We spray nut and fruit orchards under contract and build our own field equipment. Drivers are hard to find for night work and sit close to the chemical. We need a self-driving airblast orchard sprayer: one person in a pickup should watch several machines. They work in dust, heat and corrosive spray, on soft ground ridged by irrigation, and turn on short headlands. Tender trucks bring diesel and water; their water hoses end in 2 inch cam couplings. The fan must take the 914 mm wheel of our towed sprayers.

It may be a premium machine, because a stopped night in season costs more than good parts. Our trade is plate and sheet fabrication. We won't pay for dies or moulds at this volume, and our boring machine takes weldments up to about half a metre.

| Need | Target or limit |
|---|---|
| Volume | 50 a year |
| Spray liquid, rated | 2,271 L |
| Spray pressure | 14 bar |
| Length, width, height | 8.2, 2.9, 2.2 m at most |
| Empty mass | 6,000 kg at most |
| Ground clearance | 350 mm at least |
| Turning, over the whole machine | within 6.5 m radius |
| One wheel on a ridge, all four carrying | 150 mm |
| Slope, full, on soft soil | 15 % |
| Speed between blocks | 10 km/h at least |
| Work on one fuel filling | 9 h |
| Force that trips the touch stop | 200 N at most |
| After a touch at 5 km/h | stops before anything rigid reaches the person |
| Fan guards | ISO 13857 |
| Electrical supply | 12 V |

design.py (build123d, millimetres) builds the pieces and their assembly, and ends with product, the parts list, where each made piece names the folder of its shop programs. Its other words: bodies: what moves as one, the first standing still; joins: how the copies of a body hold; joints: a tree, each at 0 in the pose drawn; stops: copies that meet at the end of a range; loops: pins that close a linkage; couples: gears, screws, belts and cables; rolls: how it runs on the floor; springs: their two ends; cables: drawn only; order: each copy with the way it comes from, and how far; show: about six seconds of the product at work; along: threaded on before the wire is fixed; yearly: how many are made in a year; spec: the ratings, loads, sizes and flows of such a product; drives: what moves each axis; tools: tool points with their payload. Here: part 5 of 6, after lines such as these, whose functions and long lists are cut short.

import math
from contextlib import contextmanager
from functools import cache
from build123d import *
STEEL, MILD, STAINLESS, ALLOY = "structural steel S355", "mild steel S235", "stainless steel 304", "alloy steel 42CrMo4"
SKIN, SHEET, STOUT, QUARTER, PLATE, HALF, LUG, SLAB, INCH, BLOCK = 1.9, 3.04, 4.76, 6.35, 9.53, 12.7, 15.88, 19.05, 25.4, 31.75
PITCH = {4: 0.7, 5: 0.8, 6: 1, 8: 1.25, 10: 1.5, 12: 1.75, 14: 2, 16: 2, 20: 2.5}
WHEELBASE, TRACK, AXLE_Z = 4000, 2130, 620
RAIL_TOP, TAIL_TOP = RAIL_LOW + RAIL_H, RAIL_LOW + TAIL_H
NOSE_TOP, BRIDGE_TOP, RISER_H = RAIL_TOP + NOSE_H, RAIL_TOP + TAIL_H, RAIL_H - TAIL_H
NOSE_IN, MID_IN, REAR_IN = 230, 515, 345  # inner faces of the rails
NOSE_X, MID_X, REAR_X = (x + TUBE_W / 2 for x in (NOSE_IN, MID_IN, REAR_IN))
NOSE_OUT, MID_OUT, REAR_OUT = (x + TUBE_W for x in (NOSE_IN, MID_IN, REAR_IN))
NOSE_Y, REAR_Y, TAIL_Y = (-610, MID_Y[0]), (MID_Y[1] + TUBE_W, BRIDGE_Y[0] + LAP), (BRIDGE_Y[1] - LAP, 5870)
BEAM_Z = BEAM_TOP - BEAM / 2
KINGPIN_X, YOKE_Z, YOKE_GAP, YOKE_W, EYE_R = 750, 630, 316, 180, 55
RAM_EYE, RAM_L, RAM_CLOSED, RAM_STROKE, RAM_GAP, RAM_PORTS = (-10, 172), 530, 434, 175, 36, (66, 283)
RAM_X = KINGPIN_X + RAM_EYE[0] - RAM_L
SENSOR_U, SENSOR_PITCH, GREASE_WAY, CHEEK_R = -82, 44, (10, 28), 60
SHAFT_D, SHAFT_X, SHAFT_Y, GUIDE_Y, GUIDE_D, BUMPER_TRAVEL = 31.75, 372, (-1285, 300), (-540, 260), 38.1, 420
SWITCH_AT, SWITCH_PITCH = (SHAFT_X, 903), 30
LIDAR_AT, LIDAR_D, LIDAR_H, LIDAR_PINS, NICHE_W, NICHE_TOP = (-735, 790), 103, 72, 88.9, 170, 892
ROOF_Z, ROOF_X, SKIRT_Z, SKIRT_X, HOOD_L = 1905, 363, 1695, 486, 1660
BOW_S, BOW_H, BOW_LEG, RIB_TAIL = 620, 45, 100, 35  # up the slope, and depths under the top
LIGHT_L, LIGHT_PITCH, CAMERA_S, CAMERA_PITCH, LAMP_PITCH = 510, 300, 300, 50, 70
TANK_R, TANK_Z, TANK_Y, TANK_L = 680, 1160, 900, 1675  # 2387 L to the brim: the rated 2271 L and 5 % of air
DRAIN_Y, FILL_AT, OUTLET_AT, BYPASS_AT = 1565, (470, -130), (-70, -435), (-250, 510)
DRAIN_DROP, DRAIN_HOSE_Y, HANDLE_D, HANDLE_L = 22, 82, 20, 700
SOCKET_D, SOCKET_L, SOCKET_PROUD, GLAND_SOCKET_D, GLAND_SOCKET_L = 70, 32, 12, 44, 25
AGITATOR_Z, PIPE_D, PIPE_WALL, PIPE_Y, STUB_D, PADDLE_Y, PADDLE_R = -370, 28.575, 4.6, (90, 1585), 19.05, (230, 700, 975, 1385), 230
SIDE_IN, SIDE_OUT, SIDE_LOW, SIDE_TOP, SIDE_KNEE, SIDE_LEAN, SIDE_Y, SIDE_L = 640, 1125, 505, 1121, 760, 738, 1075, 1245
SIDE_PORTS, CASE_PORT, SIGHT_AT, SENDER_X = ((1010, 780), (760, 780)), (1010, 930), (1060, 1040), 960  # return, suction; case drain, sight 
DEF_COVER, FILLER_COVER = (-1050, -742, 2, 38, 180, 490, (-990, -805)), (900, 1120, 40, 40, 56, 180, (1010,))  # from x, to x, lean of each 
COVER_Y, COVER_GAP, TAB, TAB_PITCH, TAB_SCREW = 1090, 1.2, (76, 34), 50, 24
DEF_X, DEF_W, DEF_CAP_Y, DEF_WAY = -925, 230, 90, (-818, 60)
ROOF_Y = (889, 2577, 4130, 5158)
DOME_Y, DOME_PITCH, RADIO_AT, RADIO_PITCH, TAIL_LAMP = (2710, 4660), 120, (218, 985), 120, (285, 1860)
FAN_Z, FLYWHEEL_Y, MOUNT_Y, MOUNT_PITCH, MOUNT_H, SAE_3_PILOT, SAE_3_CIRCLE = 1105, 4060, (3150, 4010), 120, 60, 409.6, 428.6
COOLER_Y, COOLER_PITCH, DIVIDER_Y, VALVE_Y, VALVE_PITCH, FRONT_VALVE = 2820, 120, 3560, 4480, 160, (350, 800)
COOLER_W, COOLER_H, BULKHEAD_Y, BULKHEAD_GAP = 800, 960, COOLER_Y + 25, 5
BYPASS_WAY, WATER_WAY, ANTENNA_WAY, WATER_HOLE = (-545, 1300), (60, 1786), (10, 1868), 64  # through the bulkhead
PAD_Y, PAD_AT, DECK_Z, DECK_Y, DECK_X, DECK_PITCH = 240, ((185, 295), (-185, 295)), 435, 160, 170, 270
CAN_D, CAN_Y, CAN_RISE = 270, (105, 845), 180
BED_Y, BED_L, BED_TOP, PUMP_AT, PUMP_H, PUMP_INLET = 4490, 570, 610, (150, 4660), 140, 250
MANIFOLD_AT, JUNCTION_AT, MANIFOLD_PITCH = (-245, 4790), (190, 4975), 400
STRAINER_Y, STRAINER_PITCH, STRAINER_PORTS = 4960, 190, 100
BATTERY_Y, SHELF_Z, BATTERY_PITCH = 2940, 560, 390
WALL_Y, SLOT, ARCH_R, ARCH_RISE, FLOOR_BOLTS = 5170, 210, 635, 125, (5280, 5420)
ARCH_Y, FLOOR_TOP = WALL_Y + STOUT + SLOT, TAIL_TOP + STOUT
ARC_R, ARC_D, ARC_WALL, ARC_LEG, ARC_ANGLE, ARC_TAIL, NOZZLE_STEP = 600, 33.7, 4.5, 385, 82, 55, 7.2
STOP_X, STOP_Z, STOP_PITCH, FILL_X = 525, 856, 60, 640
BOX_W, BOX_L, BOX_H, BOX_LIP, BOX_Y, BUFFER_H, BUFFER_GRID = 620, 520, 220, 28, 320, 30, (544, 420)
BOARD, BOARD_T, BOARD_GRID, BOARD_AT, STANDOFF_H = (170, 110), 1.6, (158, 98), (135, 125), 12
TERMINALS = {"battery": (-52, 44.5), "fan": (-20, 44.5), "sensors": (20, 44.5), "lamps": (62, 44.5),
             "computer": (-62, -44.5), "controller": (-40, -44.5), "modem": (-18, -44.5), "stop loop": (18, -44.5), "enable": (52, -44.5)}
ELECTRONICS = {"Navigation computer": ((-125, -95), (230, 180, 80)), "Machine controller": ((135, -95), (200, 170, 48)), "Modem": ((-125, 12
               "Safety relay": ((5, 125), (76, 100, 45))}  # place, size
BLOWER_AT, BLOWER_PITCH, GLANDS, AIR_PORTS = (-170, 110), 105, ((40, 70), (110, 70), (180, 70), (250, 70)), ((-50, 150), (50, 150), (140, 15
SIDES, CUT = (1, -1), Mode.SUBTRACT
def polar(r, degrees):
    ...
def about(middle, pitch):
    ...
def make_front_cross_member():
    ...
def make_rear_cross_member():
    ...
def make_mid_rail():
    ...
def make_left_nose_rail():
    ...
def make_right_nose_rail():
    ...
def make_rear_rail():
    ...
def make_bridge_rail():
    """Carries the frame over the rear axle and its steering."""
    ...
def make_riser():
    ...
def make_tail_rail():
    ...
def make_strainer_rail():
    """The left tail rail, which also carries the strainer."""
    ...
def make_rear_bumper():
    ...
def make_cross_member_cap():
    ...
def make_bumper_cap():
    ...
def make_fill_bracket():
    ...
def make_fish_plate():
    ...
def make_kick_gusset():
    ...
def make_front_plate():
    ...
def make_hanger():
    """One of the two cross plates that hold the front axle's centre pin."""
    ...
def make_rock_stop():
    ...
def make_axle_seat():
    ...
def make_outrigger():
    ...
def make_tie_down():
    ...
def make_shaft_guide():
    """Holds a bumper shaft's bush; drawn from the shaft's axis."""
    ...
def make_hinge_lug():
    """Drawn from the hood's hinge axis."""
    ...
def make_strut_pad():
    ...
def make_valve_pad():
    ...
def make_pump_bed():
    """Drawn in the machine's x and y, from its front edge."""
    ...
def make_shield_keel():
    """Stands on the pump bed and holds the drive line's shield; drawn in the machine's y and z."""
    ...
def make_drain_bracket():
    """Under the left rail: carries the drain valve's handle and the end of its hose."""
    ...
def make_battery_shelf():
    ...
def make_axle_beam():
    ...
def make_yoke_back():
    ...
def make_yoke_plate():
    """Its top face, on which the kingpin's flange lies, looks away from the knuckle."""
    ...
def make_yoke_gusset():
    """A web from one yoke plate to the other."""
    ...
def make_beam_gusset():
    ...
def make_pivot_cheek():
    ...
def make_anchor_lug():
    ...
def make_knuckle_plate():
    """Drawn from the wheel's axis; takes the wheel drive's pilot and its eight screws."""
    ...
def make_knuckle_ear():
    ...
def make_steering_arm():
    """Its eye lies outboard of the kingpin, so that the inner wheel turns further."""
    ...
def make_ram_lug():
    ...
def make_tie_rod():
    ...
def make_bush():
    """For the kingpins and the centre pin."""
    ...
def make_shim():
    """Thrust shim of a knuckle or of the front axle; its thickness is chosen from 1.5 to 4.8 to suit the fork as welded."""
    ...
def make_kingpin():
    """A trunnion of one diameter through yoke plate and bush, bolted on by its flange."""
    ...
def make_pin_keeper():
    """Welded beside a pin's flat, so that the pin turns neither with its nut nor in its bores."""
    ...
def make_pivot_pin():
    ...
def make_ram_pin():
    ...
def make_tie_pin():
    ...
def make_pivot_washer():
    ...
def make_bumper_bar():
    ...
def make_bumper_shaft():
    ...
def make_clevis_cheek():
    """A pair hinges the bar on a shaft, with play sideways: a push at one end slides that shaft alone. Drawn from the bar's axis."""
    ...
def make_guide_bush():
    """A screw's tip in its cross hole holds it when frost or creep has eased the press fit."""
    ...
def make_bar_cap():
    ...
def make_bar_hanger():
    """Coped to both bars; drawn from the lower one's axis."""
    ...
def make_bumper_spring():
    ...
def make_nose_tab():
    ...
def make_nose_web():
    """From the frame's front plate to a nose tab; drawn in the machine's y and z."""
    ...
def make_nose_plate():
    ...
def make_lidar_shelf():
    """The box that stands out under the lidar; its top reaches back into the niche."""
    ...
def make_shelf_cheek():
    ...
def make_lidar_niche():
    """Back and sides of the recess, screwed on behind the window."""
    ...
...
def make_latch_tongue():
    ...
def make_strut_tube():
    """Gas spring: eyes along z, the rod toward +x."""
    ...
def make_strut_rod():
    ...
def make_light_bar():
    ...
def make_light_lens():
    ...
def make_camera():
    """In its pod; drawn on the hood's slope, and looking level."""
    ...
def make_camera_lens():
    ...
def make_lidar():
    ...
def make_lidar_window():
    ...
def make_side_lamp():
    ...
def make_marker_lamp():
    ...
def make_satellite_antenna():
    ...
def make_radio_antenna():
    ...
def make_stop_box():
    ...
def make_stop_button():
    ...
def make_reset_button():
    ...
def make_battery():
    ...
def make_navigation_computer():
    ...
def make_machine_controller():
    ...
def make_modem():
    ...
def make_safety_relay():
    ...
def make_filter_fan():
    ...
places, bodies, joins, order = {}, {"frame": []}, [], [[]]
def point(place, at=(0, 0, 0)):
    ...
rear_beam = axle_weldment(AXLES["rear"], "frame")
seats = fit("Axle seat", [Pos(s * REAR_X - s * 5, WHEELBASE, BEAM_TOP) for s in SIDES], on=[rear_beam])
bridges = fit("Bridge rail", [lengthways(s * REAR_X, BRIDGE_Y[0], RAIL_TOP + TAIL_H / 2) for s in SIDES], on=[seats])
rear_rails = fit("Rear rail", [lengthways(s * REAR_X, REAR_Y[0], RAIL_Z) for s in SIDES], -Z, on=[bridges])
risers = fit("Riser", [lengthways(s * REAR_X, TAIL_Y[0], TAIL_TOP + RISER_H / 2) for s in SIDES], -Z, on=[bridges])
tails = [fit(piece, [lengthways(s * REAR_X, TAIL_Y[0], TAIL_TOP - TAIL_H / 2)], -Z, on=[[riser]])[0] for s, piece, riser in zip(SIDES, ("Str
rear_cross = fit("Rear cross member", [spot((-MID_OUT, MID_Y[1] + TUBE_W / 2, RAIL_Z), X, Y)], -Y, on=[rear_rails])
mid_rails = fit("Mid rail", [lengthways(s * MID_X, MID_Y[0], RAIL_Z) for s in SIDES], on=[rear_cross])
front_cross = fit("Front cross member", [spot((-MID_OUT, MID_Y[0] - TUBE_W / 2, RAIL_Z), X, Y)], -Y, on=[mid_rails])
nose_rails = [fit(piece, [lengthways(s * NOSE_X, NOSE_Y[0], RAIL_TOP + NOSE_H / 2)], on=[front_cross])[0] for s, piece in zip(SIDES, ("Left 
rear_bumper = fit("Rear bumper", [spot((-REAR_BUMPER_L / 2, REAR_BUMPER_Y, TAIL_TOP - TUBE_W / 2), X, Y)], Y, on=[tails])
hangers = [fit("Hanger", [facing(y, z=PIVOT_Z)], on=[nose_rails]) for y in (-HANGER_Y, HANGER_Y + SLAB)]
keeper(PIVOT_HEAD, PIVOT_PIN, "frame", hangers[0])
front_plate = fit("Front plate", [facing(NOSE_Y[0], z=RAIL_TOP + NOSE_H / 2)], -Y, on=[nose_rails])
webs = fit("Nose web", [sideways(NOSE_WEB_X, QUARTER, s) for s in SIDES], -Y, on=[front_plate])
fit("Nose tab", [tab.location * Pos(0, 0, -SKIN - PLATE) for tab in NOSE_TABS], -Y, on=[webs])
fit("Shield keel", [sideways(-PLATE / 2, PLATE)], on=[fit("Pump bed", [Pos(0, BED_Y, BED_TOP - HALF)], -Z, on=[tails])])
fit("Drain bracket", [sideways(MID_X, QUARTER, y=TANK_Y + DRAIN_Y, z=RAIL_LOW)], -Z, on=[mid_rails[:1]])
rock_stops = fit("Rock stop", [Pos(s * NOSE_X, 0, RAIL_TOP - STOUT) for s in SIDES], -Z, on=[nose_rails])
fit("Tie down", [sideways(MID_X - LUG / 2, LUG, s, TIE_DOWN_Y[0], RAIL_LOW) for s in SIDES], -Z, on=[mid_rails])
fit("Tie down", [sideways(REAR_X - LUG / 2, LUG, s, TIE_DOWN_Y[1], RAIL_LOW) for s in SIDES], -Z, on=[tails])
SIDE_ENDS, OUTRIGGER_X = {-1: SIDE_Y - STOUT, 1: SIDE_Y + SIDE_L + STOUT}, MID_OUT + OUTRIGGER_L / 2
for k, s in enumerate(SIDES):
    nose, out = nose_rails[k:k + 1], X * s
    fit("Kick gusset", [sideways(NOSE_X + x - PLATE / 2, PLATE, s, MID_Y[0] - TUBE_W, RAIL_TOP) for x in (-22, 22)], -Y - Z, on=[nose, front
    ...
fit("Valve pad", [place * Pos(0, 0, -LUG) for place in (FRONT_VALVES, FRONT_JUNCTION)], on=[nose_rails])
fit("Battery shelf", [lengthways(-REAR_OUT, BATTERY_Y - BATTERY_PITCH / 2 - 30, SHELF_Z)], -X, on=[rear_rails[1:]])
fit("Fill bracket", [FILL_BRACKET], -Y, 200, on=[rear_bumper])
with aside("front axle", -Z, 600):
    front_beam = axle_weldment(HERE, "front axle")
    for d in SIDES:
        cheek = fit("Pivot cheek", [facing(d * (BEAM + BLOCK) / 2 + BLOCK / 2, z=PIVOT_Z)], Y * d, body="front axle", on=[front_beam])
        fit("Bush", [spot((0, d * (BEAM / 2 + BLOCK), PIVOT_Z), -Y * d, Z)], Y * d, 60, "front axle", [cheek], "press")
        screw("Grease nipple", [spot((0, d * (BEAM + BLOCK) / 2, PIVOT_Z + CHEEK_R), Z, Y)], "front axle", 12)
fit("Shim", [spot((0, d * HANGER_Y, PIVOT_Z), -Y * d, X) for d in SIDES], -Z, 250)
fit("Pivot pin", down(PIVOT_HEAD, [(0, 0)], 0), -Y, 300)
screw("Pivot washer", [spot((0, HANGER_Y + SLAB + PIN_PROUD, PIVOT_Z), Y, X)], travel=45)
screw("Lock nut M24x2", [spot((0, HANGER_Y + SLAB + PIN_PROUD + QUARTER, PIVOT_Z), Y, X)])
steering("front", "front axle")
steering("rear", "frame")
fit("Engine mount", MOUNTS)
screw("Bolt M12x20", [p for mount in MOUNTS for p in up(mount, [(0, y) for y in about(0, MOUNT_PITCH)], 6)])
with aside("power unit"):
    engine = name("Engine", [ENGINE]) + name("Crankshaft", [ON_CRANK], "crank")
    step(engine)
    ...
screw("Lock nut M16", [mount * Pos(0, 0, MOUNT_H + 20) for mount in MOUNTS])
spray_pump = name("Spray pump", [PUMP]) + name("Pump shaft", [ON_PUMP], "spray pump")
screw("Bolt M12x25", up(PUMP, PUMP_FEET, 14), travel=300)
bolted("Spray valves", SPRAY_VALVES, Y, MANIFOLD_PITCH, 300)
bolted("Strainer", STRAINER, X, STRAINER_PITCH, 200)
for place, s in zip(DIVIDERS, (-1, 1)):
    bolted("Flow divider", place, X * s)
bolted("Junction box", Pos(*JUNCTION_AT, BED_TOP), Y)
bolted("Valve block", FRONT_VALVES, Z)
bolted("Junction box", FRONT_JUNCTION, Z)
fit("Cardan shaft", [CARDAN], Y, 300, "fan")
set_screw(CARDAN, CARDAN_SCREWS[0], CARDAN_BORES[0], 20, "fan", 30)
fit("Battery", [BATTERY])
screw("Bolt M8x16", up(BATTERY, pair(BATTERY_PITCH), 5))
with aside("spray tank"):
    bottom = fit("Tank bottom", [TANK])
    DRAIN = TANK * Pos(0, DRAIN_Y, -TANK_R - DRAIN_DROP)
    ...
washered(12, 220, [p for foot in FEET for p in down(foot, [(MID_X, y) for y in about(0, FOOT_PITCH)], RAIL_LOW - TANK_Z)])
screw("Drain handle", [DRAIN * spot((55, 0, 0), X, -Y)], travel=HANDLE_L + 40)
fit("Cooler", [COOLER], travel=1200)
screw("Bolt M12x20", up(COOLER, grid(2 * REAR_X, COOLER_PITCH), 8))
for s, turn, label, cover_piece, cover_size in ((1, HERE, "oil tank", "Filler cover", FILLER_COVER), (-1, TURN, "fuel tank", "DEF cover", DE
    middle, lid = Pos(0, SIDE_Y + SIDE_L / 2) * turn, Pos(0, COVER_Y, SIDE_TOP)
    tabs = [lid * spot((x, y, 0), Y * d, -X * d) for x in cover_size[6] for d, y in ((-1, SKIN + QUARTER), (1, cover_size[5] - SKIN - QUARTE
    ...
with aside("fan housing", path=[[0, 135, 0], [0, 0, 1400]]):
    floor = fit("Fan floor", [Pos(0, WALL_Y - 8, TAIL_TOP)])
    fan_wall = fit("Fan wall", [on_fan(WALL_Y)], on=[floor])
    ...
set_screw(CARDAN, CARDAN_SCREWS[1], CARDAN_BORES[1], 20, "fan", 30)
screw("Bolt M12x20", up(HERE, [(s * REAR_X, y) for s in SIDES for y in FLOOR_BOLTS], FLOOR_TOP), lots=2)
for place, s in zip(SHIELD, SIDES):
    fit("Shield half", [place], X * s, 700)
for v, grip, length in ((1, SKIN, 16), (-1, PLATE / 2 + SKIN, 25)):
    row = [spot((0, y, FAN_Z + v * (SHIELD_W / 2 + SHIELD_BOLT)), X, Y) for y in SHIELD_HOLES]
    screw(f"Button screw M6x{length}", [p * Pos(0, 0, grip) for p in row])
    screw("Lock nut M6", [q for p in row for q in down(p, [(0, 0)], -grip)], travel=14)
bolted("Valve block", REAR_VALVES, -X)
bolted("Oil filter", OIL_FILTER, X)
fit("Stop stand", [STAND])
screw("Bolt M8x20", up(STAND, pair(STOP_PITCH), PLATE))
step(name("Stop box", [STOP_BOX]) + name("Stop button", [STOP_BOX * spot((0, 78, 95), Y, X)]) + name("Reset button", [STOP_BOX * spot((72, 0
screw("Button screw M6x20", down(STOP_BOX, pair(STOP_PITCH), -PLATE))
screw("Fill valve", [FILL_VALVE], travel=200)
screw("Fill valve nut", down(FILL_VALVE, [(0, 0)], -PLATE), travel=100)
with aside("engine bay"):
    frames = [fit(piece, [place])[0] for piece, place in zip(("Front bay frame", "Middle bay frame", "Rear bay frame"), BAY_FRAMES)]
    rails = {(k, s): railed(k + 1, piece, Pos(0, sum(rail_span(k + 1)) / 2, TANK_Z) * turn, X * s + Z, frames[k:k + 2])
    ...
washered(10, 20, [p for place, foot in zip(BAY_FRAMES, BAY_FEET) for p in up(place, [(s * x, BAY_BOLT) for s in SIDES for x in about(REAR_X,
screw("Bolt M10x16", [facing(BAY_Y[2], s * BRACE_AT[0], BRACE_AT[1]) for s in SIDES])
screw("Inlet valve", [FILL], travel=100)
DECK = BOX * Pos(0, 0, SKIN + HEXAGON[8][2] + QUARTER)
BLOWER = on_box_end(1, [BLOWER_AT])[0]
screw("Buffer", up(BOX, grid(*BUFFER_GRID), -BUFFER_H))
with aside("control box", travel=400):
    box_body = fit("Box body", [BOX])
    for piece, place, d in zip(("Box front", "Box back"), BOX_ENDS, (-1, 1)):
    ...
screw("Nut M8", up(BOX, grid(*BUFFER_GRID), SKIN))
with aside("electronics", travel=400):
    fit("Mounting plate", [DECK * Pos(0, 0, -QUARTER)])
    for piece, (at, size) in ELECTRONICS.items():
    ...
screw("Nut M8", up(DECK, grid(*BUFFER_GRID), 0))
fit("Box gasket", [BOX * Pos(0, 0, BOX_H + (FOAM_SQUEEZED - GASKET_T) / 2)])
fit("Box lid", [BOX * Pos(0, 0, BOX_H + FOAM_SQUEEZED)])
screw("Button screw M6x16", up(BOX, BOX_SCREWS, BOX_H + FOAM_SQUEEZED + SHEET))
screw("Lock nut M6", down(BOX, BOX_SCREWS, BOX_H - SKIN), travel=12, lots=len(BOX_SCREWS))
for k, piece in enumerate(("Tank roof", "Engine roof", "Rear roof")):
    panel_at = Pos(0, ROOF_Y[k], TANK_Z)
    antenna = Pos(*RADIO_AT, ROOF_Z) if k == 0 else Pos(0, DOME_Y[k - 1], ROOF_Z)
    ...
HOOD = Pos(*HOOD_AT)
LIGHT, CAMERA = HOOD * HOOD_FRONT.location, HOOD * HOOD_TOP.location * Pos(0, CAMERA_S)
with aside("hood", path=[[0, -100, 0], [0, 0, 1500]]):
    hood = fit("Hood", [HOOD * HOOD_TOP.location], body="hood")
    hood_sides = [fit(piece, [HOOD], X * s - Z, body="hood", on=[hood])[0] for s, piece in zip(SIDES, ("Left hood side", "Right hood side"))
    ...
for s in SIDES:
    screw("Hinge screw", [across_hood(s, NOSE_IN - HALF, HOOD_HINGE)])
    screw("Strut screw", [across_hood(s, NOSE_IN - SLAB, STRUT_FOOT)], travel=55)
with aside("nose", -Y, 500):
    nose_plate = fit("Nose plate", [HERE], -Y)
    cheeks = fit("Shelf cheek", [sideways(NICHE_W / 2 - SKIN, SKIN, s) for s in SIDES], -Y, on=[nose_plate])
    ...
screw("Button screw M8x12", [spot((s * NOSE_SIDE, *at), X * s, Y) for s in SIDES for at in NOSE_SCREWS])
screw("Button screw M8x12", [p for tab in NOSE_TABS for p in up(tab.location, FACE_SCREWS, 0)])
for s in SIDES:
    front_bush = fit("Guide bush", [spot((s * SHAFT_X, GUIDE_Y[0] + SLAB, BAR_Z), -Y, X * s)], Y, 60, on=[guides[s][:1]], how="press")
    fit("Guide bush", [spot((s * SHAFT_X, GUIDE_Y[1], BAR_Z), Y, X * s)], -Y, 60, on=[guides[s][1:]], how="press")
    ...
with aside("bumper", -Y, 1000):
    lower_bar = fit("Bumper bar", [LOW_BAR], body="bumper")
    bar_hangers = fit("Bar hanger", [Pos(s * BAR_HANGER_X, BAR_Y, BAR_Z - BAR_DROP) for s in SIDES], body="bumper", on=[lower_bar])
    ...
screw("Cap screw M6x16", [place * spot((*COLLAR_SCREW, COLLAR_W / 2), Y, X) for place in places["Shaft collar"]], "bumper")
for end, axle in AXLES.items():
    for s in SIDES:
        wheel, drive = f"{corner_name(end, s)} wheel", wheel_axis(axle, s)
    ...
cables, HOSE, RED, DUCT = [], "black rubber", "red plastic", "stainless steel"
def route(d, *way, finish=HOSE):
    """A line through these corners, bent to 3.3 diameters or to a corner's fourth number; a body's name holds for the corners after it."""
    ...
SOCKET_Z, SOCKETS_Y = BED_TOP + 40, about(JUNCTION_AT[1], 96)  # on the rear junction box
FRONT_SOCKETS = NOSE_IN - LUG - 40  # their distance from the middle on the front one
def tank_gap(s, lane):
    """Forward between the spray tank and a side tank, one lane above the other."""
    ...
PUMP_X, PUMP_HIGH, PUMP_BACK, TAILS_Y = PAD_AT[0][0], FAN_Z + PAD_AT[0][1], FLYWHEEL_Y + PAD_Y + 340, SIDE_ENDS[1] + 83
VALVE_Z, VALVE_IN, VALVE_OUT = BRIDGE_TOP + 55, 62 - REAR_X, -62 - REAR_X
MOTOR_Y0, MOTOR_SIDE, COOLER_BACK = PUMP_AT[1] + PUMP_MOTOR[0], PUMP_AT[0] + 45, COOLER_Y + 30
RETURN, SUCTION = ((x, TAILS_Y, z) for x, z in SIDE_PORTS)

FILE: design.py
route(36, (REAR_X + 15, VALVE_Y - 58, 885), (REAR_X + 15, 4290, 885), (445, 4230, 1170), (445, 3130, 1170), (375, 3010, 1450), (375, COOLER_BACK, 1450))  # filter to cooler
route(50, RETURN, (1010, 2700, 780), (620, 2790, 1110), (COOLER_W / 2, 2790, 1110))  # cooler to tank
for k in range(2):  # on to the front valve block, and the cooler's fan
    gap, z = tank_gap(1, 3 + k), FRONT_VALVE[1] + 22 - 44 * k
    route(18, (-REAR_X + 25 - 50 * k, VALVE_Y - 60, 915), (-REAR_X + 25 - 50 * k, 4352 - 22 * k, 915), (-258, 4352 - 22 * k, 905), (-245, 4352 - 22 * k, 685), (280 - 22 * k, 4352 - 22 * k, 685), (280 - 22 * k, 3330, 790), (470, 3260, gap[0][2]), (gap[0][0], 3000, gap[0][2]),
          *gap, (480, 780 - 22 * k, 962), (160, 760 - 22 * k, 962), (160, 620, z), (160, FRONT_VALVE[0] + 60, z))
    route(16, (VALVE_OUT + 14, VALVE_Y - 20 + 40 * k, 920), (-520, VALVE_Y - 20 + 40 * k, 960), (-470, 4330, 1130 + 20 * k), (-470, 2930 - 30 * k, 1130 + 20 * k), (-366 - 5 * k, 2930 - 30 * k, 1130 + 20 * k))
for s in SIDES:  # brake release from the valve block to the dividers
    x, z, start = s * 250, 816, (VALVE_IN - 14, VALVE_Y - 20 * s, 865)
    route(10, start, (-300 + 15 * s, start[1], 865), (-300 + 15 * s, 4385, z), *[(x, 4385, z)] * (s > 0), (x, DIVIDER_Y + 20, z), (s * 285, DIVIDER_Y + 20, 890), (s * (REAR_X - 48), DIVIDER_Y + 20, 890))
route(12, (VALVE_IN, VALVE_Y - 40, VALVE_Z), (-270, VALVE_Y - 40, VALVE_Z), (-270, 4330, FAN_Z), (-195, 4330, FAN_Z))  # clutch
for k, port in enumerate(RAM_X + x for x in RAM_PORTS):
    x, y, z, mouth = NOSE_IN - LUG - 55, FRONT_VALVE[0] - 40 + 40 * k, BEAM_Z, RAM_EYE[1] + 48
    route(13, (x, y, FRONT_VALVE[1] - 62), (x, y, z), "front barrel", (port, y, z), (port, mouth, z))
    route(13, (VALVE_IN, VALVE_Y + 40 * k, VALVE_Z), (-215 + 16 * k, VALVE_Y + 40 * k, VALVE_Z), (-215 + 16 * k, 4300, 715), (-190 + 16 * k, 3690 + 16 * k, 715), (-190 + 16 * k, 3690 + 16 * k, z),
          "rear barrel", (-port, 3690 + 16 * k, z), (-port, WHEELBASE - mouth, z))
    y = FRONT_VALVE[0] + 40 * k
    route(13, (x, y, FRONT_VALVE[1] + 62), (x, y, 935 - 16 * k), (30 * k - 15, 640, 935 - 16 * k), (30 * k - 15, 640, TANK_Z + AGITATOR_Z + 52))  # agitator

# Engine: fuel, air, water and exhaust
CLEANER_Z, CAN_Z = FAN_Z + DECK_Z + 165, FAN_Z + DECK_Z + CAN_RISE
for k, (x, z) in enumerate(SIDE_PORTS):
    route(16, (-x, SIDE_ENDS[1] - 35, z), (-x, SIDE_ENDS[1] - 100 - 400 * (1 - k), z), (-x, SIDE_ENDS[1] - 100 - 400 * (1 - k), SIDE_LOW + 20))  # dip hose
    route(16, (-x, TAILS_Y - 20, z), (-x, 2560, z), (-720, 3140 + 20 * k, 800 - 18 * k), (-480, 3160 + 20 * k, 800 - 18 * k), (-330, 3000 + 18 * k, 765), (260, 3000 + 18 * k, 765), (410, 3150 + 20 * k, 900), (345, 3300, 1070 + 20 * k), (350 - 20 * k, 3820 - 110 * k, 1070 + 20 * k), (350, 3820 - 110 * k, 1300), (292, 3820 - 110 * k, 1300))
route(44, (WATER_WAY[0], 3010, 1535), (WATER_WAY[0], 3010, 1790), (WATER_WAY[0], COOLER_Y - 75, 1790), (WATER_WAY[0], COOLER_Y - 75, RAIL_TOP + COOLER_H))
route(44, (205, 3095, 1020), (350, 3095, 1020), (350, COOLER_BACK, 880))
route(110, (418, 4400, 1780), (DECK_X + 100, 4400, CLEANER_Z + 57))  # outside air, from the roof's left vent
route(74, (DECK_X, 4155, CLEANER_Z), (DECK_X, 3560, CLEANER_Z))
route(60, (-355, 3500, 1590), (-355, COOLER_BACK, 1590))
route(60, (300, COOLER_BACK, 1590), (300, 2935, 1590), (197, 3045, 1520), (197, 3130, 1520))
route(70, (-285, 3760, 1545), (-285, 3870, 1545), (-DECK_X, 4045, CAN_Z), (-DECK_X, 4155, CAN_Z), finish=DUCT)
route(8, (DEF_WAY[0] - 10, COVER_Y + DEF_COVER[5] - 12, SIDE_TOP + DEF_WAY[1]), (DEF_WAY[0] - 10, 1600, SIDE_TOP + DEF_WAY[1]), (-770, 1900, SIDE_TOP + 8), (-770, 2660, SIDE_TOP + 8), (-500, 2800, 1100), (-500, 2950, 1100), (-500, 3150, 1200),
      (-440, 4300, 1200), (-400, 4400, CAN_Z), (-DECK_X - CAN_D / 2, 4400, CAN_Z))  # DEF

# Spray: fill, suction, pressure, bypass, the two arcs and the drain
ARC_Y, ARC_FOOT, FILL_Z = ARCH_Y - SLOT / 2, FAN_Z + ARCH_RISE - ARC_LEG - 43, TAIL_TOP + 30
STRAINER_OUT, STRAINER_IN = ((REAR_X + 20, y, PUMP_Z) for y in about(STRAINER_Y, STRAINER_PORTS))
route(58, (FILL_X, TAIL_Y[1] - 85, FILL_Z), (FILL_X, 5700, FILL_Z), (685, 5480, 680), (685, 5100, 740), (645, 4880, 810), (490, 4620, 880), (490, 3700, 880), (490, 3420, 1050), (FILL_AT[0] + 10, 2950, 1030), point(FILL, (0, 0, 200)), point(FILL, (0, 0, 135)))
route(56, point(OUTLET, (0, 0, 135)), (-70, 2850, 725), (-70, 3100, 712), (-70, 4100, 712), (-70, 4300, 765), (-70, STRAINER_IN[1], 765), (200, STRAINER_IN[1], PUMP_Z), STRAINER_IN)
route(56, STRAINER_OUT, (PUMP_AT[0] + 45, PUMP_AT[1] + PUMP_INLET, PUMP_Z))
route(42, (PUMP_AT[0], PUMP_AT[1] + 215, PUMP_Z + 150), (PUMP_AT[0], 5100, PUMP_Z + 150), (MANIFOLD_AT[0], 5100, 700), (MANIFOLD_AT[0], MANIFOLD_AT[1] + 165, 700))
route(30, (MANIFOLD_AT[0] - 62, MANIFOLD_AT[1] + 125, 700), (-430, MANIFOLD_AT[1] + 125, 700), (-460, 4860, 900), (-460, 4720, 1080), (BYPASS_WAY[0], 4550, BYPASS_WAY[1]), (BYPASS_WAY[0], point(BYPASS)[1] + 148, BYPASS_WAY[1]),
      point(BYPASS, (190, 0, 148)), point(BYPASS, (0, 0, 148)), point(BYPASS, (0, 0, 43)))
route(30, (MANIFOLD_AT[0] + 62, MANIFOLD_AT[1] - 45, 700), (-70, MANIFOLD_AT[1] - 45, 700), (-70, 5095, 695), (ARC_R, 5095, 695), (ARC_R, 5095, 500), (ARC_R, ARC_Y, 500), (ARC_R, ARC_Y, ARC_FOOT))
route(30, (MANIFOLD_AT[0] - 62, MANIFOLD_AT[1] - 125, 700), (-490, MANIFOLD_AT[1] - 125, 700), (-520, 4900, 680), (-ARC_R, 5045, 510), (-ARC_R, ARC_Y, 510), (-ARC_R, ARC_Y, ARC_FOOT))
route(30, point(DRAIN, polar(70, 45)), point(DRAIN, (DRAIN_HOSE_Y, DRAIN_HOSE_Y)), point(DRAIN, (HANDLE_L, DRAIN_HOSE_Y)))

# Battery, starter and alternator
BATTERY_X, POSTS_Z, BOX_BACK, BOX_FRONT, GLAND_Z = -REAR_OUT - 115, SHELF_Z + PLATE + 238, BOX_Y + BOX_L / 2, BOX_Y - BOX_L / 2, NOSE_TOP + BUFFER_H + GLANDS[0][1]
route(15, (BATTERY_X, BATTERY_Y + 125, POSTS_Z), (BATTERY_X, BATTERY_Y + 125, 858), (-470, 3300, 1080), (-280, 3450, 1125), (-280, 3640, 1125), finish=RED)
route(15, (BATTERY_X, BATTERY_Y - 125, POSTS_Z), (BATTERY_X, BATTERY_Y - 125, 870), (-460, 2960, 930), (-300, 3090, 1080), (-205, 3090, 1080))
route(12, (-303, 3150, 1335), (-380, 3150, 1335), (-500, 3060, 1050), (BATTERY_X + 5, BATTERY_Y + 121, 900), (BATTERY_X + 5, BATTERY_Y + 121, POSTS_Z), finish=RED)

# The control box: its board and units, and what leaves it
on_board = lambda label, out=0, up=0: point(DECK, (BOARD_AT[0] + TERMINALS[label][0], BOARD_AT[1] + TERMINALS[label][1] + math.copysign(out, TERMINALS[label][1]), STANDOFF_H + BOARD_T + 5 + up))
terminal = lambda label, out=28: [on_board(label, 10), on_board(label, out), on_board(label, out, 60)]


def plug(unit, x, top=100):
    at, size = ELECTRONICS[unit]
    return [point(DECK, (at[0] + x, at[1] + size[1] / 2 + y, z)) for y, z in ((14, 21), (40, 21), (40, top))]


COMPUTER, CONTROLLER, MODEM, SAFETY = ELECTRONICS
through_gland = lambda k, dx=0, dz=0: [(GLANDS[k][0] + dx, BOX_BACK + y, GLAND_Z + dz) for y in (-45, 85)]
route(15, (BATTERY_X, BATTERY_Y, POSTS_Z + 17), (BATTERY_X, BATTERY_Y, 952), *tank_gap(-1, 3), (-480, 780, 962), (GLANDS[0][0], 760, 962), *through_gland(0)[::-1], on_board("battery", 6), finish=RED)
for label, unit, x in (("computer", COMPUTER, 30), ("modem", MODEM, 30)):
    route(5, *terminal(label), *plug(unit, x)[::-1])
route(8, *terminal("stop loop", 34)[:2], on_board("stop loop", 34, 100), *plug(SAFETY, 12, 117)[::-1])  # its supply, and the enable rail to its contacts and back
route(9, *terminal("controller")[:2], *plug(CONTROLLER, -35)[1::-1])
route(5, *plug(MODEM, 0), *plug(SAFETY, -12)[::-1])  # vest
route(4, *terminal("fan"), point(BLOWER, (0, -40, -40)), point(BLOWER, (0, -40, 0)), point(BLOWER, (0, -40, 30)))
route(6, *plug(COMPUTER, 15), *plug(CONTROLLER, -15)[::-1])  # CAN
route(6, *plug(COMPUTER, 0), *plug(MODEM, 15)[::-1])  # Ethernet
route(6, *terminal("sensors"), *plug(CONTROLLER, 0)[::-1])
HARNESS = [point(DECK, (ELECTRONICS[CONTROLLER][0][0] + x, y, z)) for x, y, z in ((0, 4, 21), (0, 30, 40), (0, 110, 70))]
route(7, *terminal("enable", 36), HARNESS[2], *through_gland(1))  # into the rear harness
FRONT_RUN = [(*corner, 45) for corner in (through_gland(2)[1], (100, 730, 915), (-FRONT_SOCKETS, 720, 900), (-FRONT_SOCKETS, 580, FRONT_VALVE[1]), (-FRONT_SOCKETS, FRONT_VALVE[0] + 62, FRONT_VALVE[1]))]
for k, way in ((1, through_gland(1)), (2, through_gland(2)[:1] + FRONT_RUN)):  # the stop channels, in both harnesses
    route(6, *plug(SAFETY, 12 - 8 * k, 85), (GLANDS[k][0], 480, 1060), *way)
route(14, *HARNESS, *through_gland(1), (GLANDS[1][0], 790, 975), (-480, 810, 968), *tank_gap(-1, 4)[::-1], (-640, 3000, 976), (-300, 3300, 860), (-300, 3450, 745), (-300, 4400, 745), (-160, 4520, 640), (-150, 4830, 625),
      (0, JUNCTION_AT[1], SOCKET_Z), (JUNCTION_AT[0] - 62, JUNCTION_AT[1], SOCKET_Z))  # rear harness
route(14, *HARNESS, through_gland(2)[0], *FRONT_RUN)  # front harness
for k, (x, y) in enumerate((RADIO_AT, (0, DOME_Y[0]), (0, DOME_Y[1]))):  # antennas
    dx, dz = polar(4.5, 90 * k)
    lane = 262 + 8 * k
    way = [(lane, y - 110, 1868), (x, y - 40, 1868)] if k == 0 else [(lane, 2400, 1868), (ANTENNA_WAY[0] * (k - 1), 2550, 1868)]
    route(6, *plug(*((MODEM, -30), (COMPUTER, -15), (COMPUTER, -30))[k]), (GLANDS[3][0], 470, 1080), *through_gland(3, dx, dz), (lane, 870, 1080), (lane, 870, 1840), *way[k == 0:], (x, y, 1868), (x, y, ROOF_Z - 6))
route(6, *plug(CONTROLLER, 30), (GLANDS[3][0], 470, 1070), *through_gland(3, *polar(4.5, 270)), (254, 870, 1080), (254, 870, 1880), (120, 1000, 1880), point(LEVEL, (60, 0, 28)), point(LEVEL, (20, 0, 28)))  # spray level

# Under the hood: purge air and leads to lidar, camera and lamps
PORT_Z = [NOSE_TOP + BUFFER_H + z for x, z in AIR_PORTS]
through_port = lambda k, dx=0, dz=0, inward=8: [(-AIR_PORTS[k][0] + dx, BOX_FRONT + y, PORT_Z[k] + dz) for y in (inward, -90)]
under_hood = lambda x, s, depth: point(HOOD * HOOD_TOP.location, (x, s, -depth))
to_hinge = lambda x: [(x, -480, 975), (x, -640, 975), "hood"]
route(16, *through_port(0), (40, -300, 840), (-8, -605, 840), (-20, -645, 850), (-20, -668, 850))
route(16, *through_port(1), *to_hinge(-50), under_hood(-50, 90, 30), under_hood(-8, CAMERA_S - 40, 70), under_hood(-8, CAMERA_S + 35, 70), under_hood(-8, CAMERA_S + 35, 6))
for k in range(5):
    source = [*(plug(COMPUTER, 7 - 14 * k) if k < 2 else terminal("lamps", 36)), (-140, 200, 1110), *through_port(2, *polar(5, 72 * k), 40)]
    if k == 0:
        route(6, *source, (15, -450, 825), (20, -660, 825), (18, LIDAR_AT[0] + 48, 803))
    elif k == 1:
        route(6, *source, *to_hinge(-20), under_hood(-20, 90, 25), under_hood(9, CAMERA_S - 20, 40), under_hood(9, CAMERA_S + 35, 40), under_hood(9, CAMERA_S + 35, 6))
    elif k == 2:
        route(7, *source, *to_hinge(0), point(LIGHT, (0, 0, -40)), point(LIGHT, (0, 0, -6)))
    else:
        s = SIDES[k - 3]
        lamp = HOOD * LAMP_PLANES[s].location
        route(5, *source, *to_hinge(s * 120), under_hood(s * 120, 90, 15), under_hood(s * 150, BOW_S, BOW_H + 12), under_hood(s * 320, 1400, 15), point(lamp, (0, 0, -50)), point(lamp, (0, 0, -6)))

# From the front junction box
for s in SIDES:
    y = FRONT_VALVE[0] - 20 + 12 * s
    route(5, (-FRONT_SOCKETS, y, FRONT_VALVE[1] + 48), (-FRONT_SOCKETS, y, 948), (s * 200, -200, 948), (s * 338, -330, 948), (s * 345, -400, SWITCH_AT[1]), (s * SWITCH_AT[0], -460, SWITCH_AT[1]), (s * SWITCH_AT[0], GUIDE_Y[0] + SLAB + 20, SWITCH_AT[1]))
route(9, (76 - NOSE_IN + LUG, FRONT_VALVE[0], FRONT_VALVE[1]), (NOSE_IN - LUG - 165, FRONT_VALVE[0], FRONT_VALVE[1]))
for k, (s, lane) in enumerate(((1, 5), (-1, 5), (1, 6))):  # oil level, fuel level, inlet valve
    gap, y, top = tank_gap(s, lane), FRONT_VALVE[0] + 15 + 12 * k, SIDE_TOP + SOCKET_PROUD + 14
    sender = [(s * x, SIDE_Y + SIDE_L / 2, z) for x, z in ((SENDER_X - 18, top), (SENDER_X - 80, top), (724, SIDE_TOP + 8))] + [(gap[0][0], 1550, gap[0][2])]
    source = sender if k < 2 else [point(FILL, (-26, 70, 50)), point(FILL, (-60, 70, 50)), (640, 2680, gap[0][2]), (gap[0][0], 2600, gap[0][2])]
    route(5, *source, gap[1], (s * 560, 835 + 6 * k, 950), (s * 120, 835 + 6 * k, 950), (-120, 700, 950), (-FRONT_SOCKETS, y, 950), (-FRONT_SOCKETS, y, FRONT_VALVE[1] + 48))
SENSOR_X, SENSOR_Z = KINGPIN_X + SENSOR_U - 17, YOKE_Z + YOKE_GAP / 2 - 12
TO_SENSOR = [(520, 115, 690), (598, 105, 715), (598, 0, 730), (SENSOR_X - 40, 0, SENSOR_Z), (SENSOR_X, 0, SENSOR_Z)]
route(6, (-FRONT_SOCKETS, 320, FRONT_VALVE[1] - 48), (-FRONT_SOCKETS, 320, 660), (0, 200, 660), "front axle", (440, 120, 660), *TO_SENSOR)

# From the rear junction box
from_front = lambda x: [(x, SOCKETS_Y[0], SOCKET_Z), (x, 4880, SOCKET_Z)]
from_back = lambda x: [(x, SOCKETS_Y[1], SOCKET_Z), (x, 5085, SOCKET_Z)]
route(6, *from_front(145), (-310, 4840, 630), (-310, 4200, 665), (-440, 4120, 668), *[(-x, WHEELBASE + y, z) for x, y, z in TO_SENSOR])
route(10, *from_front(240), (315, 4850, 700), (315, 4620, 1130), (330, 3900, 1380), (300, 3450, 1380), (215, 3450, 1380))  # engine controller
route(7, *from_front(225), (300, 4860, 720), (310, 4700, 1500), (PUMP_X + 100, 4560, 1512), (PUMP_X + 57, 4560, 1512))  # travel pump's control
route(6, *from_front(210), (290, 4860, 730), (290, 4600, 1000), (260, 4330, FAN_Z), (195, 4330, FAN_Z))  # clutch pressure
route(6, *from_front(195), (285, 4850, 680), (300, 4700, 800), (PUMP_AT[0] - 18, MOTOR_Y0 + 30, 930), (PUMP_AT[0] - 18, MOTOR_Y0 + 30, PUMP_Z + 105))  # spray pump's speed valve
route(9, *from_back(140), (-120, 5060, 880), (-REAR_X, 4700, 1060), (-REAR_X, VALVE_Y, 1060), (-REAR_X, VALVE_Y, BRIDGE_TOP + 165))  # rear valve block
route(9, *from_back(155), (-110, 5030, 860), (MANIFOLD_AT[0], MANIFOLD_AT[1] + 125, 880), (MANIFOLD_AT[0], MANIFOLD_AT[1] + 125, BED_TOP + 215))  # spray valves and sensors
route(8, *from_back(240), (300, 5120, 600), (300, 5760, 600), (STOP_X - 70, 5800, 700), (STOP_X - 64, 5800, STOP_Z - 40), (STOP_X - 64, 5800, STOP_Z))
for s in SIDES:
    route(5, *from_back(190 + 15 * s), (s * 420, 5120, 800), (s * 590, 5120, 1200), (s * 480, 5120, 1600), (s * TAIL_LAMP[0], 5100, TAIL_LAMP[1]), (s * TAIL_LAMP[0], ROOF_Y[3] - 13, TAIL_LAMP[1]))
LAMP_STUD = Pos(0, COVER_Y, SIDE_TOP) * DEF_LAMP.location
route(5, point(LAMP_STUD, (0, 0, -12)), point(LAMP_STUD, (0, 0, -28)), *[(DEF_WAY[0] + 12, y, SIDE_TOP + DEF_WAY[1]) for y in (COVER_Y + DEF_COVER[5] - 30, 1600)], (-760, 1900, SIDE_TOP + 8), (-760, 2550, SIDE_TOP + 8), (-640, 3000, 992), (-300, 3300, 875), (-315, 3450, 745),
      (-315, 4400, 745), (-170, 4520, 640), (-160, 4840, 625), *from_front(175)[::-1])


def copies(piece, shape):
    return [place * shape for place in places[piece]]


if __name__ == "__main__":
    assembly = Compound(children=[
        *copies("Axle beam", make_axle_beam()),  # Axle beam
        *copies("Yoke back", make_yoke_back()),  # Yoke back
        *copies("Beam gusset", make_beam_gusset()),  # Beam gusset
        *copies("Yoke plate", make_yoke_plate()),  # Yoke plate
        *copies("Yoke gusset", make_yoke_gusset()),  # Yoke gusset
        *copies("Anchor lug", make_anchor_lug()),  # Anchor lug
        *copies("Pin keeper", make_pin_keeper()),  # Pin keeper
        *copies("Axle seat", make_axle_seat()),  # Axle seat
        *copies("Bridge rail", make_bridge_rail()),  # Bridge rail
        *copies("Rear rail", make_rear_rail()),  # Rear rail
        *copies("Riser", make_riser()),  # Riser
        *copies("Tail rail", make_tail_rail()),  # Tail rail
        *copies("Strainer rail", make_strainer_rail()),  # Strainer rail
        *copies("Rear cross member", make_rear_cross_member()),  # Rear cross member
        *copies("Mid rail", make_mid_rail()),  # Mid rail
        *copies("Front cross member", make_front_cross_member()),  # Front cross member
        *copies("Left nose rail", make_left_nose_rail()),  # Left nose rail
        *copies("Right nose rail", make_right_nose_rail()),  # Right nose rail
        *copies("Rear bumper", make_rear_bumper()),  # Rear bumper
        *copies("Hanger", make_hanger()),  # Hanger
        *copies("Front plate", make_front_plate()),  # Front plate
        *copies("Nose web", make_nose_web()),  # Nose web
        *copies("Nose tab", make_nose_tab()),  # Nose tab
        *copies("Pump bed", make_pump_bed()),  # Pump bed
        *copies("Shield keel", make_shield_keel()),  # Shield keel
        *copies("Drain bracket", make_drain_bracket()),  # Drain bracket
        *copies("Rock stop", make_rock_stop()),  # Rock stop
        *copies("Tie down", make_tie_down()),  # Tie down
        *copies("Kick gusset", make_kick_gusset()),  # Kick gusset
        *copies("Fish plate", make_fish_plate()),  # Fish plate
        *copies("Cross member cap", make_cross_member_cap()),  # Cross member cap
        *copies("Bumper cap", make_bumper_cap()),  # Bumper cap
        *copies("Outrigger", make_outrigger()),  # Outrigger
        *copies("Shaft guide", make_shaft_guide()),  # Shaft guide
        *copies("Hinge lug", make_hinge_lug()),  # Hinge lug
        *copies("Strut pad", make_strut_pad()),  # Strut pad
        *copies("Valve pad", make_valve_pad()),  # Valve pad
        *copies("Battery shelf", make_battery_shelf()),  # Battery shelf
        *copies("Fill bracket", make_fill_bracket()),  # Fill bracket
        *copies("Pivot cheek", make_pivot_cheek()),  # Pivot cheek
        *copies("Bush", make_bush()),  # Bush
        *copies("Grease nipple", make_grease_nipple()),  # Grease nipple
        *copies("Pivot pin", make_pivot_pin()),  # Pivot pin
        *copies("Pivot washer", make_pivot_washer()),  # Pivot washer
        *copies("Lock nut M24x2", make_lock_nut(24)),  # Lock nut M24x2
        *copies("Knuckle plate", make_knuckle_plate()),  # Knuckle plate
        *copies("Knuckle ear", make_knuckle_ear()),  # Knuckle ear
        *copies("Steering arm", make_steering_arm()),  # Steering arm
        *copies("Ram lug", make_ram_lug()),  # Ram lug
        *copies("Steering magnet", make_steering_magnet()),  # Steering magnet
        *copies("Kingpin", make_kingpin()),  # Kingpin
        *copies("Shim", make_shim()),  # Shim
        *copies("Steering sensor", make_steering_sensor()),  # Steering sensor
        *copies("Cap screw M6x35", make_cap_screw(6, 35)),  # Cap screw M6x35
        *copies("Wheel motor", make_wheel_motor()),  # Wheel motor
        *copies("Motor shaft", make_motor_shaft()),  # Motor shaft
        *copies("Drive hub", make_drive_hub()),  # Drive hub
        *copies("Hub seal", make_hub_seal()),  # Hub seal
        *copies("Drive spindle", make_drive_spindle()),  # Drive spindle
        *copies("Hub bearing cone", make_hub_bearing_cone()),  # Hub bearing cone
        *copies("Hub bearing cup", make_hub_bearing_cup()),  # Hub bearing cup
        *copies("Brake pack", make_brake_pack()),  # Brake pack
        *copies("Cap screw M12x35", make_cap_screw(12, 35)),  # Cap screw M12x35
        *copies("Cap screw M16x50", make_cap_screw(16, 50)),  # Cap screw M16x50
        *copies("Tie rod", make_tie_rod()),  # Tie rod
        *copies("Rod end", make_rod_end()),  # Rod end
        *copies("Rod end ball", make_rod_end_ball()),  # Rod end ball
        *copies("Jam nut M24x2", make_jam_nut()),  # Jam nut M24x2
        *copies("Tie pin", make_tie_pin()),  # Tie pin
        *copies("Washer M20", make_washer(20)),  # Washer M20
        *copies("Lock nut M20", make_lock_nut(20)),  # Lock nut M20
        *copies("Ram barrel", make_ram_barrel()),  # Ram barrel
        *copies("Ram rod", make_ram_rod()),  # Ram rod
        *copies("Ram pin", make_ram_pin()),  # Ram pin
        *copies("Engine mount", make_engine_mount()),  # Engine mount
        *copies("Bolt M12x20", make_bolt(12, 20)),  # Bolt M12x20
        *copies("Engine", make_engine()),  # Engine
        *copies("Crankshaft", make_crankshaft()),  # Crankshaft
        *copies("Clutch input", make_clutch_input()),  # Clutch input
        *copies("Clutch output", make_clutch_output()),  # Clutch output
        *copies("Clutch case", make_clutch_case()),  # Clutch case
        *copies("Bolt M10x40", make_bolt(10, 40)),  # Bolt M10x40
        *copies("Travel pump", make_travel_pump()),  # Travel pump
        *copies("Bolt M16x40", make_bolt(16, 40)),  # Bolt M16x40
        *copies("Auxiliary pump", make_auxiliary_pump()),  # Auxiliary pump
        *copies("Bolt M12x40", make_bolt(12, 40)),  # Bolt M12x40
        *copies("Air cleaner", make_air_cleaner()),  # Air cleaner
        *copies("Bolt M12x30", make_bolt(12, 30)),  # Bolt M12x30
        *copies("Exhaust filter", make_exhaust_filter()),  # Exhaust filter
        *copies("Exhaust cradle", make_exhaust_cradle()),  # Exhaust cradle
        *copies("Set screw M8x20", make_set_screw(8, 20)),  # Set screw M8x20
        *copies("Lock nut M16", make_lock_nut(16)),  # Lock nut M16
        *copies("Cooler", make_cooler()),  # Cooler
        *copies("Pump shaft", make_pump_shaft()),  # Pump shaft
        *copies("Spray pump", make_spray_pump()),  # Spray pump
        *copies("Lock nut M12", make_lock_nut(12)),  # Lock nut M12
        *copies("Spray valves", make_spray_valves()),  # Spray valves
        *copies("Bolt M12x25", make_bolt(12, 25)),  # Bolt M12x25
        *copies("Valve block", make_valve_block()),  # Valve block
        *copies("Oil filter", make_oil_filter()),  # Oil filter
        *copies("Flow divider", make_flow_divider()),  # Flow divider
        *copies("Junction box", make_junction_box()),  # Junction box
        *copies("Strainer", make_strainer()),  # Strainer
        *copies("Cardan shaft", make_cardan_shaft()),  # Cardan shaft
        *copies("Battery", make_battery()),  # Battery
        *copies("Bolt M8x16", make_bolt(8, 16)),  # Bolt M8x16
        *copies("Tank pad", make_tank_pad()),  # Tank pad
        *copies("Tank bottom", make_tank_bottom()),  # Tank bottom
        *copies("Drain valve", make_drain_valve()),  # Drain valve
        *copies("Tank socket", make_tank_socket()),  # Tank socket
        *copies("Front head", make_front_head()),  # Front head
        *copies("Rear head", make_rear_head()),  # Rear head
        *copies("Gland socket", make_gland_socket()),  # Gland socket
        *copies("Dip pipe", make_dip_pipe()),  # Dip pipe
        *copies("Head rib", make_head_rib()),  # Head rib
        *copies("Agitator pipe", make_agitator_pipe()),  # Agitator pipe
        *copies("Right paddle", make_right_paddle()),  # Right paddle
        *copies("Left paddle", make_left_paddle()),  # Left paddle
        *copies("Front stub", make_front_stub()),  # Front stub
        *copies("Rear stub", make_rear_stub()),  # Rear stub
        *copies("Bolt M6x40", make_bolt(6, 40)),  # Bolt M6x40
        *copies("Lock nut M6", make_lock_nut(6)),  # Lock nut M6
        *copies("Baffle", make_baffle()),  # Baffle
        *copies("Tank side", make_tank_side()),  # Tank side
        *copies("Head crown", make_head_crown()),  # Head crown
        *copies("Tank top", make_tank_top()),  # Tank top
        *copies("Manhole neck", make_manhole_neck()),  # Manhole neck
        *copies("Manhole flange", make_manhole_flange()),  # Manhole flange
        *copies("Tank foot", make_tank_foot()),  # Tank foot
        *copies("Tank roof rail", make_tank_roof_rail()),  # Tank roof rail
        *copies("Weld nut", make_weld_nut()),  # Weld nut
        *copies("Latch keeper", make_latch_keeper()),  # Latch keeper
        *copies("Motor bracket", make_motor_bracket()),  # Motor bracket
        *copies("Gland body", make_gland_body()),  # Gland body
        *copies("Packing", make_packing()),  # Packing
        *copies("Packing nut", make_packing_nut()),  # Packing nut
        *copies("Rear bearing", make_rear_bearing()),  # Rear bearing
        *copies("Coupling sleeve", make_coupling_sleeve()),  # Coupling sleeve
        *copies("Agitator motor", make_agitator_motor()),  # Agitator motor
        *copies("Agitator motor shaft", make_agitator_motor_shaft()),  # Agitator motor shaft
        *copies("Bolt M6x55", make_bolt(6, 55)),  # Bolt M6x55
        *copies("Lid gasket", make_lid_gasket()),  # Lid gasket
        *copies("Lid ring", make_lid_ring()),  # Lid ring
        *copies("Tank lid", make_tank_lid()),  # Tank lid
        *copies("Level sensor", make_level_sensor()),  # Level sensor
        *copies("Large washer M12", make_large_washer(12)),  # Large washer M12
        *copies("Bolt M12x220", make_bolt(12, 220)),  # Bolt M12x220
        *copies("Drain handle", make_drain_handle()),  # Drain handle
        *copies("Outlet valve", make_outlet_valve()),  # Outlet valve
        *copies("Bypass hose tail", make_bypass_hose_tail()),  # Bypass hose tail
        *copies("Drain plug", make_drain_plug()),  # Drain plug
        *copies("Side tank wrap", make_side_tank_wrap()),  # Side tank wrap
        *copies("Oil baffle", make_oil_baffle()),  # Oil baffle
        *copies("Side tank wall", make_side_tank_wall()),  # Side tank wall
        *copies("Side tank front", make_side_tank_front()),  # Side tank front
        *copies("Side tank lug", make_side_tank_lug()),  # Side tank lug
        *copies("Side tank back", make_side_tank_back()),  # Side tank back
        *copies("Filler neck", make_filler_neck()),  # Filler neck
        *copies("Cover tab", make_cover_tab()),  # Cover tab
        *copies("Filler cap", make_filler_cap()),  # Filler cap
        *copies("Tank hose tail", make_tank_hose_tail()),  # Tank hose tail
        *copies("Case hose tail", make_bypass_hose_tail()),  # Case hose tail
        *copies("Sight glass", make_sight_glass()),  # Sight glass
        *copies("Level sender", make_level_sender()),  # Level sender
        *copies("Filler cover", make_filler_cover()),  # Filler cover
        *copies("Button screw M6x10", make_button_screw(6, 10)),  # Button screw M6x10

        *copies("Fuel hose tail", make_fuel_hose_tail()),  # Fuel hose tail
        *copies("DEF tank", make_def_tank()),  # DEF tank
        *copies("DEF cover", make_def_cover()),  # DEF cover
        *copies("Cover grommet", make_cover_grommet()),  # Cover grommet
        *copies("Amber lamp", make_marker_lamp()),  # Amber lamp
        *copies("Lamp nut", make_lamp_nut()),  # Lamp nut
        *copies("Front bay frame", make_front_bay_frame()),  # Front bay frame
        *copies("Middle bay frame", make_middle_bay_frame()),  # Middle bay frame
        *copies("Rear bay frame", make_rear_bay_frame()),  # Rear bay frame
        *copies("Front sill", make_front_sill()),  # Front sill
        *copies("Engine roof rail", make_engine_roof_rail()),  # Engine roof rail
        *copies("Stay lug", make_stay_lug()),  # Stay lug
        *copies("Door stay", make_door_stay()),  # Door stay
        *copies("Hinge screw", make_hinge_screw()),  # Hinge screw
        *copies("Left engine door", make_left_engine_door()),  # Left engine door
        *copies("Door eye", make_door_eye()),  # Door eye
        *copies("Latch housing", make_latch_housing()),  # Latch housing
        *copies("Latch handle", make_latch_handle()),  # Latch handle
        *copies("Latch nut", make_latch_nut()),  # Latch nut
        *copies("Latch tongue", make_latch_tongue()),  # Latch tongue
        *copies("Hinge pin half", make_hinge_pin_half()),  # Hinge pin half
        *copies("Hinge socket half", make_hinge_socket_half()),  # Hinge socket half
        *copies("Right engine door", make_right_engine_door()),  # Right engine door
        *copies("Rear sill", make_rear_sill()),  # Rear sill
        *copies("Rear roof rail", make_rear_roof_rail()),  # Rear roof rail
        *copies("Rear door", make_rear_door()),  # Rear door
        *copies("Bulkhead", make_bulkhead()),  # Bulkhead
        *copies("Water grommet", make_water_grommet()),  # Water grommet
        *copies("Large washer M10", make_large_washer(10)),  # Large washer M10
        *copies("Bolt M10x20", make_bolt(10, 20)),  # Bolt M10x20
        *copies("Inlet valve", make_inlet_valve()),  # Inlet valve
        *copies("Bolt M10x16", make_bolt(10, 16)),  # Bolt M10x16
        *copies("Fan floor", make_fan_floor()),  # Fan floor
        *copies("Fan wall", make_fan_wall()),  # Fan wall
        *copies("Brace boss", make_brace_boss()),  # Brace boss
        *copies("Deflector", make_deflector()),  # Deflector
        *copies("Bearing plate", make_bearing_plate()),  # Bearing plate
        *copies("Vane", make_vane()),  # Vane
        *copies("Spray arc", make_spray_arc()),  # Spray arc
        *copies("Nozzle socket", make_nozzle_socket()),  # Nozzle socket
        *copies("Arc plug", make_arc_plug()),  # Arc plug
        *copies("Fan arch", make_fan_arch()),  # Fan arch
        *copies("Outlet screen", make_outlet_screen()),  # Outlet screen
        *copies("Drum half", make_drum_half()),  # Drum half
        *copies("Drum gusset", make_drum_gusset()),  # Drum gusset
        *copies("Fan mouth", make_fan_mouth()),  # Fan mouth
        *copies("Bearing housing", make_bearing_housing()),  # Bearing housing
        *copies("Bearing insert", make_bearing_insert()),  # Bearing insert
        *copies("Bolt M14x35", make_bolt(14, 35)),  # Bolt M14x35
        *copies("Fan shaft", make_fan_shaft()),  # Fan shaft
        *copies("Set screw M8x8", make_set_screw(8, 8)),  # Set screw M8x8
        *copies("Key", make_key()),  # Key
        *copies("Fan", make_fan()),  # Fan
        *copies("Fan bush", make_fan_bush()),  # Fan bush
        *copies("Fan washer", make_fan_washer()),  # Fan washer
        *copies("Bolt M16x35", make_bolt(16, 35)),  # Bolt M16x35
        *copies("Guard rim", make_guard_rim()),  # Guard rim
        *copies("Guard spoke", make_guard_spoke()),  # Guard spoke
        *copies("Inlet screen", make_inlet_screen()),  # Inlet screen
        *copies("Guard hub", make_guard_hub()),  # Guard hub
        *copies("Guard ring A", make_guard_ring_a()),  # Guard ring A
        *copies("Guard ring B", make_guard_ring_b()),  # Guard ring B
        *copies("Guard ring C", make_guard_ring_c()),  # Guard ring C
        *copies("Guard ring D", make_guard_ring_d()),  # Guard ring D
        *copies("Guard ring E", make_guard_ring_e()),  # Guard ring E
        *copies("Guard ring F", make_guard_ring_f()),  # Guard ring F
        *copies("Guard ring G", make_guard_ring_g()),  # Guard ring G
        *copies("Button screw M6x16", make_button_screw(6, 16)),  # Button screw M6x16
        *copies("Hose grommet", make_hose_grommet()),  # Hose grommet
        *copies("Arc hose tail", make_arc_hose_tail()),  # Arc hose tail
        *copies("Nozzle", make_nozzle()),  # Nozzle
        *copies("Shield half", make_shield_half()),  # Shield half
        *copies("Button screw M6x25", make_button_screw(6, 25)),  # Button screw M6x25
        *copies("Stop stand", make_stop_stand()),  # Stop stand
        *copies("Bolt M8x20", make_bolt(8, 20)),  # Bolt M8x20
        *copies("Stop box", make_stop_box()),  # Stop box
        *copies("Stop button", make_stop_button()),  # Stop button
        *copies("Reset button", make_reset_button()),  # Reset button
        *copies("Button screw M6x20", make_button_screw(6, 20)),  # Button screw M6x20
        *copies("Fill valve", make_fill_valve()),  # Fill valve
        *copies("Fill valve nut", make_fill_valve_nut()),  # Fill valve nut
        *copies("Buffer", make_buffer()),  # Buffer
        *copies("Box body", make_box_body()),  # Box body
        *copies("Box front", make_box_front()),  # Box front
        *copies("Box back", make_box_back()),  # Box back
        *copies("Cable gland", make_cable_gland()),  # Cable gland
        *copies("Gland nut", make_gland_nut()),  # Gland nut
        *copies("Filter fan", make_filter_fan()),  # Filter fan
        *copies("Button screw M5x10", make_button_screw(5, 10)),  # Button screw M5x10
        *copies("Nut M8", make_nut(8)),  # Nut M8
        *copies("Mounting plate", make_mounting_plate()),  # Mounting plate
        *copies("Navigation computer", make_navigation_computer()),  # Navigation computer
        *copies("Machine controller", make_machine_controller()),  # Machine controller
        *copies("Modem", make_modem()),  # Modem
        *copies("Safety relay", make_safety_relay()),  # Safety relay
        *copies("Cap screw M5x10", make_cap_screw(5, 10)),  # Cap screw M5x10
        *copies("Standoff", make_standoff()),  # Standoff
        *copies("Stop board", make_stop_board()),  # Stop board
        *copies("Cap screw M4x8", make_cap_screw(4, 8)),  # Cap screw M4x8
        *copies("Box gasket", make_box_gasket()),  # Box gasket
        *copies("Box lid", make_box_lid()),  # Box lid
        *copies("Tank roof", make_tank_roof()),  # Tank roof
        *copies("Radio antenna", make_radio_antenna()),  # Radio antenna
        *copies("Button screw M6x12", make_button_screw(6, 12)),  # Button screw M6x12
        *copies("Engine roof", make_engine_roof()),  # Engine roof
        *copies("Satellite antenna", make_satellite_antenna()),  # Satellite antenna
        *copies("Rear roof", make_rear_roof()),  # Rear roof
        *copies("Roof end", make_roof_end()),  # Roof end
        *copies("Stack ring", make_stack_ring()),  # Stack ring
        *copies("Tail lamp", make_marker_lamp()),  # Tail lamp
        *copies("Hood", make_hood()),  # Hood
        *copies("Left hood side", make_left_hood_side()),  # Left hood side
        *copies("Right hood side", make_right_hood_side()),  # Right hood side
        *copies("Hood lip", make_hood_lip()),  # Hood lip
        *copies("Hood rib", make_hood_rib()),  # Hood rib
        *copies("Hood bow", make_hood_bow()),  # Hood bow
        *copies("Camera apron", make_camera_apron()),  # Camera apron
        *copies("Light bar", make_light_bar()),  # Light bar
        *copies("Light lens", make_light_lens()),  # Light lens
        *copies("Camera", make_camera()),  # Camera
        *copies("Camera lens", make_camera_lens()),  # Camera lens
        *copies("Side lamp", make_side_lamp()),  # Side lamp
        *copies("Strut tube", make_strut_tube()),  # Strut tube
        *copies("Strut rod", make_strut_rod()),  # Strut rod
        *copies("Strut screw", make_strut_screw()),  # Strut screw
        *copies("Nut M10", make_nut(10)),  # Nut M10
        *copies("Nose plate", make_nose_plate()),  # Nose plate
        *copies("Shelf cheek", make_shelf_cheek()),  # Shelf cheek
        *copies("Lidar shelf", make_lidar_shelf()),  # Lidar shelf
        *copies("Lidar niche", make_lidar_niche()),  # Lidar niche
        *copies("Niche ear", make_niche_ear()),  # Niche ear
        *copies("Cable grommet", make_cable_grommet()),  # Cable grommet
        *copies("Lidar", make_lidar()),  # Lidar
        *copies("Lidar window", make_lidar_window()),  # Lidar window
        *copies("Button screw M8x12", make_button_screw(8, 12)),  # Button screw M8x12
        *copies("Bar hanger", make_bar_hanger()),  # Bar hanger
        *copies("Guide bush", make_guide_bush()),  # Guide bush
        *copies("Cap screw M6x20", make_cap_screw(6, 20)),  # Cap screw M6x20
        *copies("Bumper switch", make_bumper_switch()),  # Bumper switch
        *copies("Cap screw M5x30", make_cap_screw(5, 30)),  # Cap screw M5x30
        *copies("Bumper spring", make_bumper_spring()),  # Bumper spring
        *copies("Shaft collar", make_shaft_collar()),  # Shaft collar
        *copies("Bumper bar", make_bumper_bar()),  # Bumper bar
        *copies("Bumper shaft", make_bumper_shaft()),  # Bumper shaft
        *copies("Clevis cheek", make_clevis_cheek()),  # Clevis cheek
        *copies("Washer M10", make_washer(10)),  # Washer M10
        *copies("Bolt M10x60", make_bolt(10, 60)),  # Bolt M10x60
        *copies("Lock nut M10", make_lock_nut(10)),  # Lock nut M10
        *copies("Bar cap", make_bar_cap()),  # Bar cap
        *copies("Cap screw M6x16", make_cap_screw(6, 16)),  # Cap screw M6x16
        *copies("Tyre", make_tyre()),  # Tyre
        *copies("Rim", make_rim()),  # Rim
        *copies("Wheel nut", make_wheel_nut()),  # Wheel nut
    ])

BLACK, POLISHED = "#14171c paint", "stainless steel"


def made(material, finish, *names):
    return {n: {"folder": n.lower().replace(" ", "_"), "material": material, "finish": finish} for n in names}


def unit(sold_as, **parts):
    """The pieces of a bought unit, each with its material, finish, grams and any threads."""
    return {n.replace("_", " "): {"bought": sold_as, "material": material, "finish": finish, "grams": grams, **({"threads": threads} if threads else {})} for n, (material, finish, grams, *threads) in parts.items()}


def thread(size, start, end, male=False):
    d, pitch = size if isinstance(size, tuple) else (size, PITCH[size])
    return {"male": male, "d": d, "pitch": pitch, "from": list(start), "to": list(end)}


def outside(size, z0, z1):
    return thread(size, (0, 0, z0), (0, 0, z1), True)


def sideward(size, z, r0, r1):
    return thread(size, (r1, 0, z), (r0, 0, z))


def inside(size, z0, z1, points=((0, 0),)):
    return [thread(size, (*p, z0), (*p, z1)) for p in points]


pieces = {
    **made(STEEL, BLACK, "Front cross member", "Rear cross member", "Mid rail", "Left nose rail", "Right nose rail", "Rear rail", "Bridge rail", "Riser", "Tail rail", "Strainer rail", "Rear bumper",
           "Fish plate", "Kick gusset", "Front plate", "Hanger", "Axle seat", "Tie down", "Shaft guide", "Hinge lug", "Strut pad", "Valve pad", "Pump bed", "Fill bracket",
           "Axle beam", "Yoke back", "Yoke plate", "Yoke gusset", "Beam gusset", "Pivot cheek", "Anchor lug", "Knuckle plate", "Knuckle ear", "Steering arm", "Ram lug"),
